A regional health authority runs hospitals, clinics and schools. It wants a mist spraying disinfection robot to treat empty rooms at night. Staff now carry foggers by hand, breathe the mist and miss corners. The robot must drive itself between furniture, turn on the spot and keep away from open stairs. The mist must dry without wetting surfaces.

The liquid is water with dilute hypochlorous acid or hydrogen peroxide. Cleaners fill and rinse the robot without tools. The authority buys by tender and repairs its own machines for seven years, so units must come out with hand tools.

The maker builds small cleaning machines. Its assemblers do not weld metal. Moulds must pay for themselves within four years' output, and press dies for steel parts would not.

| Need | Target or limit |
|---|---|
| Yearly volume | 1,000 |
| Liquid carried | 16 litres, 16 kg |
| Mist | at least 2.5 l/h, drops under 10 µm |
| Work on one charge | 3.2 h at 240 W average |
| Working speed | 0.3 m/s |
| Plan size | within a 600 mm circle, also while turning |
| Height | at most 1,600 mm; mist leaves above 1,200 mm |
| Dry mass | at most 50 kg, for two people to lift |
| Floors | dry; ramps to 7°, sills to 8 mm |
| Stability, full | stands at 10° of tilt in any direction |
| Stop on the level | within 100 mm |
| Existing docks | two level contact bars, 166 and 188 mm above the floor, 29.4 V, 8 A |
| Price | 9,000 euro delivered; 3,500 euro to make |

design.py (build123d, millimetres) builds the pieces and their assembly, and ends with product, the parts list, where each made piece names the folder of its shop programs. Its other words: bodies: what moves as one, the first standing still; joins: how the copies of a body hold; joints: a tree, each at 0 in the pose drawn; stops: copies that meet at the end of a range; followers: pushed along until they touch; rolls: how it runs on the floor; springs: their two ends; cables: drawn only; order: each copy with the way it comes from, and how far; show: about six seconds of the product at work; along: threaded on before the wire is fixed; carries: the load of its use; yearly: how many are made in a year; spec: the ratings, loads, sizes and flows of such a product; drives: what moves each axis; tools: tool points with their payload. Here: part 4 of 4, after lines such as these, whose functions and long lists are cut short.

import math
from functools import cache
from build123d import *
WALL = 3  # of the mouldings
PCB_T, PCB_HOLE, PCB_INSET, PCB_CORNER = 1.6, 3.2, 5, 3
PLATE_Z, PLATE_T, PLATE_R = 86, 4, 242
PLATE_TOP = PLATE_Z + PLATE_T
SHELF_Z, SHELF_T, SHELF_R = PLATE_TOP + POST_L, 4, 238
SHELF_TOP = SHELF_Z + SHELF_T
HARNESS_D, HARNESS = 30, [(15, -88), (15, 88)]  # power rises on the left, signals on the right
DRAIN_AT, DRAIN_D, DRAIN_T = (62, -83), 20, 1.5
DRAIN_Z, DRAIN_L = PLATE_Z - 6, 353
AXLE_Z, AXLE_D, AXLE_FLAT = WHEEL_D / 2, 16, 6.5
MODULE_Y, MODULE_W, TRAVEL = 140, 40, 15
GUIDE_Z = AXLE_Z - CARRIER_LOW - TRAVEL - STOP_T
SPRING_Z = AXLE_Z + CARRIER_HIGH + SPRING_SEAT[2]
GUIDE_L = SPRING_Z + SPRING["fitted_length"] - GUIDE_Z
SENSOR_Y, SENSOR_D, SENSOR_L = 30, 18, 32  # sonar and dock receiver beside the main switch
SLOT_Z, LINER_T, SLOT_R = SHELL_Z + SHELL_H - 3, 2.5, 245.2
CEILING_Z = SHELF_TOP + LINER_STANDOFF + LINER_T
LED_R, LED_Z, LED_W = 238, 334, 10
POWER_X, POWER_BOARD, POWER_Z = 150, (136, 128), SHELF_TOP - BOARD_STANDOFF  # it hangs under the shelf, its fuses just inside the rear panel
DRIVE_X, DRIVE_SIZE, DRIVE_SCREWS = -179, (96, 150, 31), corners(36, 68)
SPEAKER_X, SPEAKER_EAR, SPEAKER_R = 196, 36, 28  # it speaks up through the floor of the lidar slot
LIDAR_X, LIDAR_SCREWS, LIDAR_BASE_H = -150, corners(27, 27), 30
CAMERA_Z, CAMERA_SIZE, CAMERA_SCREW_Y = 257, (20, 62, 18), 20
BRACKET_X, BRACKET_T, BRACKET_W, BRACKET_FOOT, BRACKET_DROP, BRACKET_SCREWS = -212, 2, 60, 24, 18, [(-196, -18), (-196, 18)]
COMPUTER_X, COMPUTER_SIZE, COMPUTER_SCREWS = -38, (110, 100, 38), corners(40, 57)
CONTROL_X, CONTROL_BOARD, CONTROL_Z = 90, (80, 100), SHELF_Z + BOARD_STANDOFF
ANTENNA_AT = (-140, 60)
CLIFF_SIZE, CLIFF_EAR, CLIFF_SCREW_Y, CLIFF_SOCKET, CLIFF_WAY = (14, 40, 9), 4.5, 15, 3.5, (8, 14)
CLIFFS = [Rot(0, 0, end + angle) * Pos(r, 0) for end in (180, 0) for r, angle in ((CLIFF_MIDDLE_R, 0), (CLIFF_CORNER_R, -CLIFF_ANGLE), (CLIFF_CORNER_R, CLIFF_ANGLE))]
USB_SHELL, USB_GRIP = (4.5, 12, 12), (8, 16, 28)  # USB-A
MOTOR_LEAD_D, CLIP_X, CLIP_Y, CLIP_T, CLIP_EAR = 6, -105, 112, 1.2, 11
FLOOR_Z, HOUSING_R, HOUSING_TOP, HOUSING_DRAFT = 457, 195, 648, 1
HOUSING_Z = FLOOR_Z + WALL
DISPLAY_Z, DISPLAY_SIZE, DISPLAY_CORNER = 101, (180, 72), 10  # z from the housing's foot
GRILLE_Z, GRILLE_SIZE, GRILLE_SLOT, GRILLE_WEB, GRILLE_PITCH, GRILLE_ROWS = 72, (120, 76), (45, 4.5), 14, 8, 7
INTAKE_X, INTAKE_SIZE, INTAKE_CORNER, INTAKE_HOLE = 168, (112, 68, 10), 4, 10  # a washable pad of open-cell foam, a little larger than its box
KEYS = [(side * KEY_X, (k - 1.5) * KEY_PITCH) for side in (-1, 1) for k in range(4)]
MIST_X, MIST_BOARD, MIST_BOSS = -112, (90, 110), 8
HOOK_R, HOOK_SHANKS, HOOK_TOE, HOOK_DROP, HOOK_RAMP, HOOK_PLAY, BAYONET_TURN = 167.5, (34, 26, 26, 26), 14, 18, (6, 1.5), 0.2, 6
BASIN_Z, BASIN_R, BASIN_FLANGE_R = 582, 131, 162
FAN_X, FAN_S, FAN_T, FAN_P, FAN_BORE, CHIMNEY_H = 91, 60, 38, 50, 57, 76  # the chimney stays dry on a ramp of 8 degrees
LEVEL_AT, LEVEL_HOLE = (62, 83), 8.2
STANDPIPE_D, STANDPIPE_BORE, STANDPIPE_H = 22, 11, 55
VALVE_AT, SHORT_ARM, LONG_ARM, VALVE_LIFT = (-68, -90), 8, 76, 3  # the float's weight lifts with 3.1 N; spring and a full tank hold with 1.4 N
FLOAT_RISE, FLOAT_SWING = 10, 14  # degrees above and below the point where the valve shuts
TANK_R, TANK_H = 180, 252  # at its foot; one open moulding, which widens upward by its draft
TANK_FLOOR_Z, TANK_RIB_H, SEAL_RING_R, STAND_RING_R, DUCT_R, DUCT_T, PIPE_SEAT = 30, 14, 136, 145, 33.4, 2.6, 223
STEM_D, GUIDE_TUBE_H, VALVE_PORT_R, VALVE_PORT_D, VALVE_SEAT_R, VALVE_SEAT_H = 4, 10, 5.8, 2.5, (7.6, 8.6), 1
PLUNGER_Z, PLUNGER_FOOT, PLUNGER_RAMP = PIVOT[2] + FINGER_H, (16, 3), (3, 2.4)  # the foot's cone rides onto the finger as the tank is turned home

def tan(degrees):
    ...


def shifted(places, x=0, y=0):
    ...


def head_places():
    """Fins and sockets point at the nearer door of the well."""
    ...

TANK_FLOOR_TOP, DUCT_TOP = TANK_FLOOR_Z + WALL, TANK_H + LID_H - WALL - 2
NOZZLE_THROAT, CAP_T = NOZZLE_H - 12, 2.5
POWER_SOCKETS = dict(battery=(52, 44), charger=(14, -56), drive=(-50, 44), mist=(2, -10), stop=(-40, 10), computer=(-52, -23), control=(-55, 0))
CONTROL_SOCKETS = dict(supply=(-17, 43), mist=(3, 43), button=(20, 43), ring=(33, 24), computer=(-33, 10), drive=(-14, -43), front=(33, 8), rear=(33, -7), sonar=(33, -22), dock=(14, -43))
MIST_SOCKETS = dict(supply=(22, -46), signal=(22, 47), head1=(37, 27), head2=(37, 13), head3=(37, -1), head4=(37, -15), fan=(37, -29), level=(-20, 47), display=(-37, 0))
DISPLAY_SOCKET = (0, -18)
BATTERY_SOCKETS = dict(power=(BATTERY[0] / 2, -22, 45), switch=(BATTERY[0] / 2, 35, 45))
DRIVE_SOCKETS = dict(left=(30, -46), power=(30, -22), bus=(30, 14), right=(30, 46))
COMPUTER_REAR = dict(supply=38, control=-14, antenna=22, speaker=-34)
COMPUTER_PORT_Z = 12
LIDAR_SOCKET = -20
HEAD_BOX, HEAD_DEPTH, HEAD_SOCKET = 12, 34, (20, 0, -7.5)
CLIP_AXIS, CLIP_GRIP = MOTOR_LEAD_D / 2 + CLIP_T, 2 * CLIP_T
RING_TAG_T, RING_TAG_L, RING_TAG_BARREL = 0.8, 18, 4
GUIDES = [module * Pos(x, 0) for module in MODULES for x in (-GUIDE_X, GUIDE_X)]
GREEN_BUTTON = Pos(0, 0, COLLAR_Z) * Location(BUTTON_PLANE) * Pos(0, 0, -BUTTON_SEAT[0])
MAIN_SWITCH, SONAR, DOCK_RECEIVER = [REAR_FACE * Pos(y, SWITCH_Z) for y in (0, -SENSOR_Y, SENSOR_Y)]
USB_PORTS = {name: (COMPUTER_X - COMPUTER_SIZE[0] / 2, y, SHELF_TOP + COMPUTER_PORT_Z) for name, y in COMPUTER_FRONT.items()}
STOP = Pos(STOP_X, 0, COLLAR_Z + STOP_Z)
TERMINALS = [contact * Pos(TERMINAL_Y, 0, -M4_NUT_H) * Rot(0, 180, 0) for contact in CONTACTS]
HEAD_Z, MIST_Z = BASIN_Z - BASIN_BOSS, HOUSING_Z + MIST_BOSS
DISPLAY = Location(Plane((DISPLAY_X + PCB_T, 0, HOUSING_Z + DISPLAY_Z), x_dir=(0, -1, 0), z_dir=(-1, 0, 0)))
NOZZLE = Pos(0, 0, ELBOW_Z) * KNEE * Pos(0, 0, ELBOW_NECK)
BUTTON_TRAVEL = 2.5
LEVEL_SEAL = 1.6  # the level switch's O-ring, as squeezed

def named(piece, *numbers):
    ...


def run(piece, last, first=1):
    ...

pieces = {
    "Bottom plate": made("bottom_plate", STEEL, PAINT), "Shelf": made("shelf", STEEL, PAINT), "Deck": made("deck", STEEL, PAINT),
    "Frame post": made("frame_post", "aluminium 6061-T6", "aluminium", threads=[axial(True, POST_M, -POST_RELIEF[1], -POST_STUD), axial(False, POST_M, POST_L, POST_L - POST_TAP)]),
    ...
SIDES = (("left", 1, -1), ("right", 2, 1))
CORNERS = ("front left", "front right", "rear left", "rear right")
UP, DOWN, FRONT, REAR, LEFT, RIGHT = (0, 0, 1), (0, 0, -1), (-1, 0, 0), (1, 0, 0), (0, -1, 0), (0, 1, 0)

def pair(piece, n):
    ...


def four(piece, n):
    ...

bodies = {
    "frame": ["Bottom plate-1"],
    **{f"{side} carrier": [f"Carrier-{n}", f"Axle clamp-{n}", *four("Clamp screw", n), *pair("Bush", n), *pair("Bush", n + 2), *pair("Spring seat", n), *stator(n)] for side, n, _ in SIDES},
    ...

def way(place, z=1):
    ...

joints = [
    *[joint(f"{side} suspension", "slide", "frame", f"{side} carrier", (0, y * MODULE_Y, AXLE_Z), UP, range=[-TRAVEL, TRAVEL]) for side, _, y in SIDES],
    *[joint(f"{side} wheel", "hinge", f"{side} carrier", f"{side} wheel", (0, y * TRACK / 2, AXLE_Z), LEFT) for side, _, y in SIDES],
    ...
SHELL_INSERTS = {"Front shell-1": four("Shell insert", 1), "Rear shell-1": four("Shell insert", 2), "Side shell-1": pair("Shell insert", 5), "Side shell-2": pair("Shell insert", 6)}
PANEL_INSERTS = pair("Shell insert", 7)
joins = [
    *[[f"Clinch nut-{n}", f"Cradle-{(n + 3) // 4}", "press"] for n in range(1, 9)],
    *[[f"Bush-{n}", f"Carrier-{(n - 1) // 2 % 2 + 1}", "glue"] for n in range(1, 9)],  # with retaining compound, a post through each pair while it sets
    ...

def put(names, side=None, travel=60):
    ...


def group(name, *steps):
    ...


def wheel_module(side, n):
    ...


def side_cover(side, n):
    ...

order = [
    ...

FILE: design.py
    *wheel_module("left", 1), *wheel_module("right", 2),
    put(four("Frame post", 1), UP, 140), put(run("Post nut", 4), DOWN, 100),
    group("keeper", put("Battery keeper-1"), put("Battery cushion-6", FRONT, 20)),
    put("Battery-1", REAR, 380), put("@keeper", REAR, 130), put(named("Holder screw", 5, 6), UP, 200),
    group("camera", put("Camera bracket-1"), put("Depth camera-1", FRONT, 30), put(run("Camera screw", 2), REAR, 40)),
    group("shelf", put("Shelf-1"), put(four("Board standoff", 1), UP, 20), put(four("Board standoff", 2), DOWN, 20), put([*run("Grommet", 2), "Drain grommet-1"], UP, 20),
          put("Control board-1", UP, 20), put(four("Board screw", 2), UP, 20), put(["Computer-1", "Speaker-1"], UP), put("@camera", UP),
          put(run("Shelf screw", 8), UP), put(["Lidar base-1", "Lidar rotor-1"], UP), put(run("Lidar screw", 4), DOWN, 30), put(run("Liner standoff", 4), UP, 80), put(run("Liner nut", 4), DOWN, 30),
          put(run("USB plug", 2), FRONT, 20), put(run("Cable clip", 2), DOWN, 30), put(run("Clip screw", 2), DOWN, 30), put("Power board-1", DOWN, 30), put(four("Board screw", 1), DOWN, 30)),
    put("@shelf", UP), put(four("Frame post", 2), UP, 90),
    put("Slot floor-1", UP, 190),
    group("ceiling", put("Slot ceiling-1"), put("LED strip-1", UP, 30), put("Antenna-1", UP, 30)),
    put("@ceiling", UP, 130), put(run("Liner washer", 4), UP, 130), put(run("Liner screw", 4), UP, 130), put("Light ring-1", UP, 130), put("Drain pipe-1", UP, 370), put("Deck-1", UP, 20), put(run("Deck screw", 4), UP, 30),
    group("collar", put("Collar-1"), put(["Start button-1", "Start button cap-1"], way(GREEN_BUTTON)), put("Start button nut-1", way(GREEN_BUTTON, -1)),
          put(["Stop button-1", "Stop button head-1"], UP, 30), put("Stop button nut-1", DOWN, 140), put("Stop button contacts-1", DOWN, 140)),
    put("@collar", UP, 120), put(run("Collar screw", 6), UP),
    side_cover("left", 1), put("@left cover", LEFT, 80), side_cover("right", 2), put("@right cover", RIGHT, 80),
    group("front cover", put("Front shell-1"), put(SHELL_INSERTS["Front shell-1"], DOWN, 20), put("Window-1", FRONT, 30)),
    *[group(f"contact {n}", put(f"Charging contact-{n}"), put(run("Contact stud", 3 * n, 3 * n - 2), REAR, 20), put(f"Contact nut-{n}", FRONT, 20)) for n in (1, 2)],
    group("rear panel", put("Rear panel-1"), put("@contact 1", REAR, 20), put("@contact 2", REAR, 20), put(run("Contact lock nut", 4), FRONT, 30),
          put(run("Ring terminal", 2), FRONT, 30), put(run("Terminal washer", 2), FRONT, 30), put(pair("Contact nut", 2), FRONT, 30), put(["Main switch-1", "Main switch cap-1"], REAR), put("Main switch nut-1", FRONT),
          put(["Sonar-1", "Dock receiver-1"], REAR), put(["Sonar nut-1", "Dock receiver nut-1"], FRONT)),
    group("rear cover", put("Rear shell-1"), put(SHELL_INSERTS["Rear shell-1"], DOWN, 20), put(PANEL_INSERTS, REAR, 20)),
    put("@front cover", FRONT, 130), put("@rear cover", REAR, 130), put(run("Shell screw", 12), DOWN, 100),
    put("Skirt-1", DOWN, 130), put(run("Skirt screw", 8), DOWN, 100), put("@rear panel", REAR), put(run("Panel screw", 2), REAR, 30),
    group("pan", put("Drip pan-1"), put("Bung-1", DOWN, 20)), put("@pan", DOWN), put(run("Pan screw", 4), DOWN),
    *[put([f"Castor head-{n}", f"Castor fork-{n}", f"Castor wheel-{n}"], DOWN, 110) for n in range(1, 5)],
    group("keys", put("Display board-1"), put(run("Touch pad", len(KEYS)), FRONT, 20)),
    group("display", put("Display lens-1"), put("@keys", REAR, 30), put(run("Display screw", 4), REAR, 30)),
    group("filter box", put("Filter box-1"), put("Grille insert-1", REAR, 20)),
    group("housing", put("Housing-1"), put("@display", FRONT), put("@filter box", FRONT, 30), put("Intake filter-1", REAR, 40), put("Grille-1", REAR, 30), put("Grille screw-1", REAR, 20)),
    group("float", put("Float-1"), put("Float cap-1", DOWN, 20)),
    group("standpipe", put("Standpipe-1"), put("Standpipe seal-1", DOWN, 20)),
    group("basin", put("Basin-1"), put(run("Head seal", 4), DOWN, 30), put(run("Mist head", 4), DOWN, 40), put(run("Head screw", 8), DOWN), put(["Fan frame-1", "Fan rotor-1"], DOWN), put(run("Fan screw", 4), DOWN),
          put("Level seal-1", UP, 80), put("Level switch-1", UP, 90), put("Level switch nut-1", DOWN), put("Float fork-1", UP), put(run("Fork screw", 2), UP), put("@float", UP), put("Float pin-1", RIGHT, 32),
          put("Float clip-1", UP, 30), put("Baffle-1", UP, 70), put(run("Baffle screw", 2), UP, 110), put("@standpipe", UP, 100)),
    group("atomizer", put("Atomizer floor-1"), put(["Power socket-1", "Signal socket-1"], UP, 220), put(["Power socket nut-1", "Signal socket nut-1"], DOWN, 30), put(["Power plug-1", "Signal plug-1"], DOWN, 30),
          put("Mist board-1", UP, 200), put(run("Mist board screw", 4), UP, 200),
          put("@housing", UP, 220), put("@basin", UP, 140), put(run("Pillar screw", 6), UP), put("Tank gasket-1", UP)),
    put("@atomizer", UP, 110), put(run("Hold-down screw", 4), UP, 220),
    group("plunger", put("Plunger-1"), put("Valve spring-1", UP, 40)),
    group("tank", put("Tank-1"), put("@plunger", DOWN), put("Valve seal-1", UP, 240), put("Valve washer-1", UP, 240), put("Valve clip-1", REAR, 12)),
    {**put("@tank", UP), "turn": {"at": [0, 0, HOUSING_TOP], "axis": list(UP), "angle": BAYONET_TURN}},
    group("lid", put("Lid-1"), put("Pipe seal-1", UP, 20), put("Breather filter-1", UP, 20), put("Hub-1", UP, 30), put(run("Hub screw", 4), DOWN, 40), put("Lid seal-1", DOWN, 20), put("Filler cap-1", UP, 30)),
    put("@lid", UP, 30),
    group("mist pipe", put("Pipe-1"), put("Elbow-1", UP, 40), put("Nozzle-1", way(NOZZLE), 30)),
    put("@mist pipe", UP, 80),
]


def lead(d, *points, finish="black rubber"):
    """A cable in straight runs through the points, each corner rounded to four diameters where the runs allow it."""
    at = [Vector(p) for p in points]
    runs = [b - a for a, b in zip(at, at[1:])]
    through = [(at[0], runs[0])]
    for k in range(1, len(runs)):
        before, after = runs[k - 1], runs[k]
        room = min(before.length / (1.05 if k == 1 else 2.05), after.length / (1.05 if k == len(runs) - 1 else 2.05))
        back = min(max(4.5 * d * tan(before.get_angle(after) / 2), 2 * d), room)
        through += [(at[k] - before.normalized() * back, before), (at[k] + after.normalized() * back, after)]
    through.append((at[-1], runs[-1]))
    return {"d": d, "finish": finish, "through": [["frame", list(p), list(heading.normalized())] for p, heading in through]}


def rise(x, y, *heights):
    return [(x, y, z) for z in heights]


def from_power(name, z, dy=0):
    x, y = POWER_SOCKETS[name]
    return rise(POWER_X + x, dy - y, POWER_Z - PCB_T, z)


def from_control(name, z):
    return rise(*shifted([CONTROL_SOCKETS[name]], CONTROL_X)[0], CONTROL_Z + PCB_T, z)


def from_mist(name, z):
    return rise(*shifted([MIST_SOCKETS[name]], MIST_X)[0], MIST_Z + PCB_T, z)


def from_computer(name, reach):
    return [(COMPUTER_X + COMPUTER_SIZE[0] / 2 + along, COMPUTER_REAR[name], PORT_Z) for along in (1.2, reach)]


def from_usb(name, reach):
    x, y, z = USB_PORTS[name]
    return [(x - USB_GRIP[2] - along, y, z) for along in (0, reach)]


def into_drive(name, z, dy=0):
    return rise(*shifted([DRIVE_SOCKETS[name]], DRIVE_X, dy)[0], z, PLATE_TOP + DRIVE_SIZE[2] + 1.2)


def from_battery(name, reach, dy=0):
    x, y, z = BATTERY_SOCKETS[name]
    return [(x + along, y + dy, PLATE_TOP + z) for along in (1.2, reach)]


def harness(side, dx, dy, *heights):
    return rise(HARNESS[side][0] + dx, HARNESS[side][1] + dy, *heights)


def on(place, *depths):
    return [tuple((place * Pos(0, 0, -depth)).position) for depth in depths]


def motor_lead(side, y):
    """Phases, brake, Hall sensors and encoder leave by the axle's bore and rise in a free loop to a clip under the shelf."""
    at, z = y * CLIP_Y, SHELF_Z - CLIP_AXIS
    cable = lead(MOTOR_LEAD_D, (-60, at, z), (DRIVE_X + DRIVE_SOCKETS[side][0], at, z), *into_drive(side, 210))
    end = MODULE_Y - MODULE_W / 2
    cable["through"][:0] = [[f"{side} carrier", [0, y * end, AXLE_Z], [0, -y, 0]], [f"{side} carrier", [0, y * (end - 24), AXLE_Z + 24], list(UP)]]
    return cable


def head_lead(name, place, z):
    """With a loop that lets the basin be lifted out before it is unplugged."""
    start, (x, y, high) = [tuple((place * Pos(HEAD_SOCKET) * Pos(along, 0, HEAD_Z)).position) for along in (1.2, 64)]
    down = from_mist(name, z)[::-1]
    return lead(3, start, *rise(x, y, high, z), (down[0][0], y, z), *down)


def charging_lead(terminal, dy, finish):
    """With slack for taking the rear panel off."""
    end, straight = [tuple((terminal * Pos(RING_TAG_L + along, 0, RING_TAG_BARREL / 2)).position) for along in (0, 16)]
    x, z, up = 205 + 3 * dy, straight[2], from_power("charger", 215, dy)[::-1]
    return lead(3, end, straight, (x, *straight[1:]), (x, 95, z), (up[0][0], 95, z), *up, finish=finish)


def sensor_lead(name, start, z, dx, dy, high):
    """Along the pack's top to the right harness hole, and up to the control board."""
    return lead(3, *start, *harness(1, dx, dy, z, high), *from_control(name, high)[::-1])


def from_cliff(n, z, dy=0):
    return rise(*tuple((CLIFFS[n] * Pos(CLIFF_SOCKET, dy)).position)[:2], PLATE_Z + 0.2, z)


def cliff_branch(middle, k, dy):
    """The bus loops on from the middle sensor's plug to a corner sensor."""
    return lead(3, *from_cliff(middle, 140, dy), *from_cliff(middle + k, 140)[::-1])


def plug_loop(side, y):
    """Slack under the deck, so that the atomizer can be lifted and unplugged."""
    x, at = HARNESS[side]
    return [(x, y, 356), (-55, y, 362), (-55, at, 378), *rise(x, at, 378, PLUG_TAIL)]


PLUG_TAIL, SOCKET_CUPS, PORT_Z = HOUSING_Z - 40.2, HOUSING_Z + 8.7, SHELF_TOP + COMPUTER_PORT_Z
RED, MINUS = "red rubber", "black rubber"
POLES = ((3.6, RED), (-3.6, MINUS))  # of an XT60 plug, for two 4 mm2 cores
# Rails, all from the 25.9 V 40 Ah 40 A pack, whose discharge side the main switch turns on; 38 A at the peak, 9 A in usual work:
#   25.9 V, 30 A fuse, two stop relays in series: servo drive, 29 A at peak torque and top speed. A small relay with 22 ohm bridges the second for half a second, to precharge the drive.
#   25.9 V, 10 A fuse, a third stop relay: atomizer, 7 A.
#   25.9 V, 3 A fuse: a 12 V 3 A converter for computer (1.3 A), control board with sensors (0.3 A), LED strip (0.6 A) and the relays' coils (0.2 A). Control and mist board make their own 5 V.
#   The dock charges with 29.4 V, 8 A through the rear contacts, an ideal diode (1.2 W) and a 10 A fuse. The dock itself wakes the diode's controller, so a flat or switched-off robot charges too;
#   off the dock the diode blocks, the contacts are dead, and the control board reads 0 V on them.
# Stop button: its first contact breaks the coils of the first drive relay and the atomizer's, its second those of the second drive relay and the precharge relay, so either alone cuts the drive off.
#   The control board closes the relays in turn, only after a press of the start button, and watches the drive's rail for a welded contact.
# Hub motors, 14 A rated and 26 A peak, with Hall sensors, encoders, brakes (0.25 A) and release switches: the two channels and two brake outputs of the servo drive, one cable each.
#   Springs close the brakes whenever the drive loses its supply: their 2 x 4 N m hold the full robot on 8 degrees (6.9 N m), and stop it in 60 mm from 0.3 m/s.
#   A hand lever behind each tyre opens its brake without power, for wheeling a stopped or flat robot away; the drive doesn't start while one is down.
#   The controller keeps to 0.3 m/s and 0.5 m/s2, and to 0.1 m/s when the computer's inertial unit reads a slope downhill. It brakes at once when a cliff sensor loses the floor, and opens the brakes for pushing the robot while it maps.
# Lidar and depth camera: USB with 5 V from the computer, which also has antenna and speaker.
# Control board: start button, LED strip, and an RS-485 bus to servo drive, atomizer, the six cliff sensors, rear sonar and dock receiver.
# Mist board, by the two GX20 plugs: four mist heads and fan (both for 21 to 30 V), level switch, and the display with its eight touch keys.
# Only the pack's, the drive's and the dock's leads are drawn core by core; every other cable holds its cores in one sheath
cables = [
    *[lead(4.4, *from_battery("power", 40, dy), *from_power("battery", 165, dy)[::-1], finish=finish) for dy, finish in POLES],
    charging_lead(TERMINALS[0], -2.5, MINUS), charging_lead(TERMINALS[1], 2.5, RED),
    lead(3, *on(MAIN_SWITCH, 37, 74), (178, -70, 200), (178, -70, 135), *from_battery("switch", 50)[::-1]),
    *[lead(4.4, *from_power("drive", 198, dy), *into_drive("power", 198, dy), finish=finish) for dy, finish in POLES],
    motor_lead("left", -1), motor_lead("right", 1),
    lead(5, *from_power("mist", 206), *harness(0, -3, 4, 206, 356), *plug_loop(0, -12), finish=RED),
    lead(5, *from_power("stop", 216), *harness(0, -4, -5, 216, 350), (60, -40, 350), (130, -30, 350), (130, 60, 372), *on(STOP, 96, 47)),
    lead(3, *from_power("computer", 224), *harness(1, -5, -4, 224, 302), (44, 66, 302), *from_computer("supply", 27)[::-1]),
    lead(5, *from_power("control", 214), *harness(1, 5, -5, 214, 312), *from_control("supply", 312)[::-1]),
    sensor_lead("front", [*from_cliff(0, 204), (-60, 20, 204)], 204, -7, 4, 320),
    sensor_lead("rear", [*from_cliff(3, 118), (145, 50, 192), (50, 62, 192)], 192, -3, 8, 316),
    *[cliff_branch(middle, k, dy) for middle in (0, 3) for k, dy in ((1, -3.2), (2, 3.2))],
    sensor_lead("sonar", [*on(SONAR, SENSOR_L + 1.2, 62), (160, 30, 197), (50, 56, 197)], 197, 3, 8, 308),
    sensor_lead("dock", [*on(DOCK_RECEIVER, SENSOR_L + 1.2, 62), (160, 40, 202), (50, 66, 202)], 202, 8, 3, 304),
    lead(3, *from_control("drive", 306), *harness(0, 6, -4, 306, 225), (-10, -103, 225), (-70, -66, 244), *into_drive("bus", 244)),
    lead(3, *from_control("computer", 306), (38, COMPUTER_REAR["control"], 306), *from_computer("control", 21)[::-1]),
    lead(3, *from_usb("lidar", 15), (-136, 72, PORT_Z), *[(LIDAR_X + LIDAR_SOCKET, y, PORT_Z) for y in (72, 35.2)]),
    lead(3, *from_usb("camera", 25), (-185, -52, PORT_Z + 3), *rise(BRACKET_X - 10, -52, PORT_Z + 3, CAMERA_Z), (BRACKET_X - 10, -CAMERA_SIZE[1] / 2 - 1.2, CAMERA_Z)),
    lead(2, *from_computer("speaker", 17), (34, -58, PORT_Z), (148, -58, PORT_Z), (148, 0, PORT_Z), (SPEAKER_X - SPEAKER_R, 0, PORT_Z)),
    lead(1.5, *from_computer("antenna", 14), (31, COMPUTER_REAR["antenna"], 345), *rise(*ANTENNA_AT, 345, CEILING_Z + LINER_T + 2)),

    lead(2.5, *from_control("ring", 350), (50, 60, 350), (40, 130, 350), (0, 200, LED_Z + 7), (0, LED_R - 0.2, LED_Z + 7)),
    lead(3, *from_control("button", 356), (70, -10, 356), (-120, 0, 346), *on(GREEN_BUTTON, 70, 37)),
    lead(4, *from_control("mist", 362), *plug_loop(1, 12)[1:]),
    lead(5, *harness(0, 0, 0, SOCKET_CUPS, 505), (-70, -80, 505), *from_mist("supply", 505)[::-1], finish=RED),
    lead(4, *harness(1, 0, 0, SOCKET_CUPS, 498), (-70, 80, 498), *from_mist("signal", 498)[::-1]),
    *[head_lead(name, place, z) for name, place, z in zip(("head3", "head2", "head4", "head1"), head_places(), (522, 522, 512, 512))],
    lead(2, *[(x, y, HEAD_Z - FAN_T / 2) for x, y in ((FAN_X - FAN_S / 2, 0), (46, 0), (46, -62))], *rise(-20, -70, 530, 492), (-75, -70, 492), *from_mist("fan", 492)[::-1]),
    lead(2, *rise(*LEVEL_AT, BASIN_Z + WALL + LEVEL_SEAL - 14, 488), (40, 122, 488), (-60, 122, 488), *from_mist("level", 488)[::-1]),
    lead(4, *from_mist("display", HOUSING_Z + DISPLAY_Z + DISPLAY_SOCKET[1]), *on(DISPLAY * Pos(DISPLAY_SOCKET), 0)),
]

product = {
    "name": "Mist spraying disinfection robot",
    "yearly": 1000,
    "pieces": pieces,
    "bodies": bodies,
    "joins": joins,
    "joints": joints,
    "stops": [
        *[{"joint": f"{side} suspension", "at": TRAVEL, "between": [f"Carrier-{n}", f"Bump pad-{2 * n}"]} for side, n, _ in SIDES],
        *[{"joint": f"{side} suspension", "at": -TRAVEL, "between": [f"Carrier-{n}", f"Stop washer-{2 * n}"]} for side, n, _ in SIDES],
        {"joint": "valve", "at": 0, "between": ["Valve seal-1", "Tank-1"]}, {"joint": "valve", "at": VALVE_LIFT, "between": ["Plunger-1", "Tank-1"]},
    ],
    "followers": [{"joint": "valve", "between": ["Plunger-1", "Float-1"], "toward": -1}],
    "springs": [
        *[{"copy": f"Wheel spring-{n + 1}", "from": [f"{SIDES[n // 2][0]} carrier", [*tuple(guide.position)[:2], SPRING_Z]], "to": ["frame", [*tuple(guide.position)[:2], GUIDE_Z + GUIDE_L]]} for n, guide in enumerate(GUIDES)],
        {"copy": "Valve spring-1", "from": ["plunger", [*VALVE_AT, PLUNGER_Z + PLUNGER_FOOT[1]]], "to": ["frame", [*VALVE_AT, HOUSING_TOP + TANK_FLOOR_Z - GUIDE_TUBE_H]]},
    ],
    "drives": [
        *[{"joint": f"{side} wheel", "by": [f"Hub stator-{n}", f"Hub rotor-{n}"], "rated": 8, "peak": 15, "speed": 1200, "brake": True} for side, n, _ in SIDES],
        {"joint": "lidar", "by": ["Lidar base-1", "Lidar rotor-1"], "rated": 0.01, "peak": 0.02, "speed": 3600, "brake": False},
        {"joint": "fan", "by": ["Fan frame-1", "Fan rotor-1"], "rated": 0.005, "peak": 0.008, "speed": 51000, "brake": False},
    ],
    "tools": [{"on": "Tank-1", "at": [0, 0, HOUSING_TOP + TANK_H / 2], "payload_kg": 16}],
    "rolls": {"along": list(FRONT), "wheels": [*[[f"{side} wheel", f"Tyre-{n}"] for side, n, _ in SIDES], *[[f"{corner} castor", f"Castor wheel-{n}"] for n, corner in enumerate(CORNERS, 1)]]},
    "carries": [{"on": ["Tank-1"], "newtons": 160}],
    "cables": cables,
    "order": order,
    "show": [
        {"move": {"nozzle": 180, "lidar": 360}, "seconds": 1.2},
        {"light": True, "move": {"start button": BUTTON_TRAVEL, "lidar": 720, "fan": 360}, "seconds": 0.4},
        {"move": {"start button": 0, "roll": 120, "front left swivel": 180, "front right swivel": -180, "lidar": 1440, "fan": 1800}, "seconds": 1},
        {"move": {"roll": 450, "float": FLOAT_SWING, "lidar": 2880, "fan": 4320}, "seconds": 1.5},
        {"move": {"roll": 330, "front left swivel": 0, "front right swivel": 0, "rear left swivel": -180, "rear right swivel": 180, "float": 0, "lidar": 3600, "fan": 5760}, "seconds": 1},
        {"move": {"roll": 0, "lidar": 4680, "fan": 7920}, "seconds": 1.4},
    ],
    "spec": {
        "grams": 45000, "volts": 25.9, "watts": 240, "run_hours": 3.2,
        "flows": [
            {"of": "water", "bar": 0.02, "in": [0, VALVE_AT[1], HOUSING_TOP + TANK_FLOOR_TOP + 10], "out": [VALVE_AT[0], VALVE_AT[1] + 18, PLUNGER_Z], "open": {"float": FLOAT_SWING}, "shut": {"float": 0}, "bore": 2},
            {"of": "water", "bar": 0.002, "in": [*DRAIN_AT, BASIN_Z + STANDPIPE_H - 5], "out": [*DRAIN_AT, DRAIN_Z + 5], "bore": 9},
            {"of": "air", "bar": 0.001, "in": [INTAKE_X - 12, 0, HOUSING_Z + GRILLE_Z], "out": list((NOZZLE * Pos(0, 0, NOZZLE_THROAT - 6)).position), "bore": 8},
        ],
    },
}
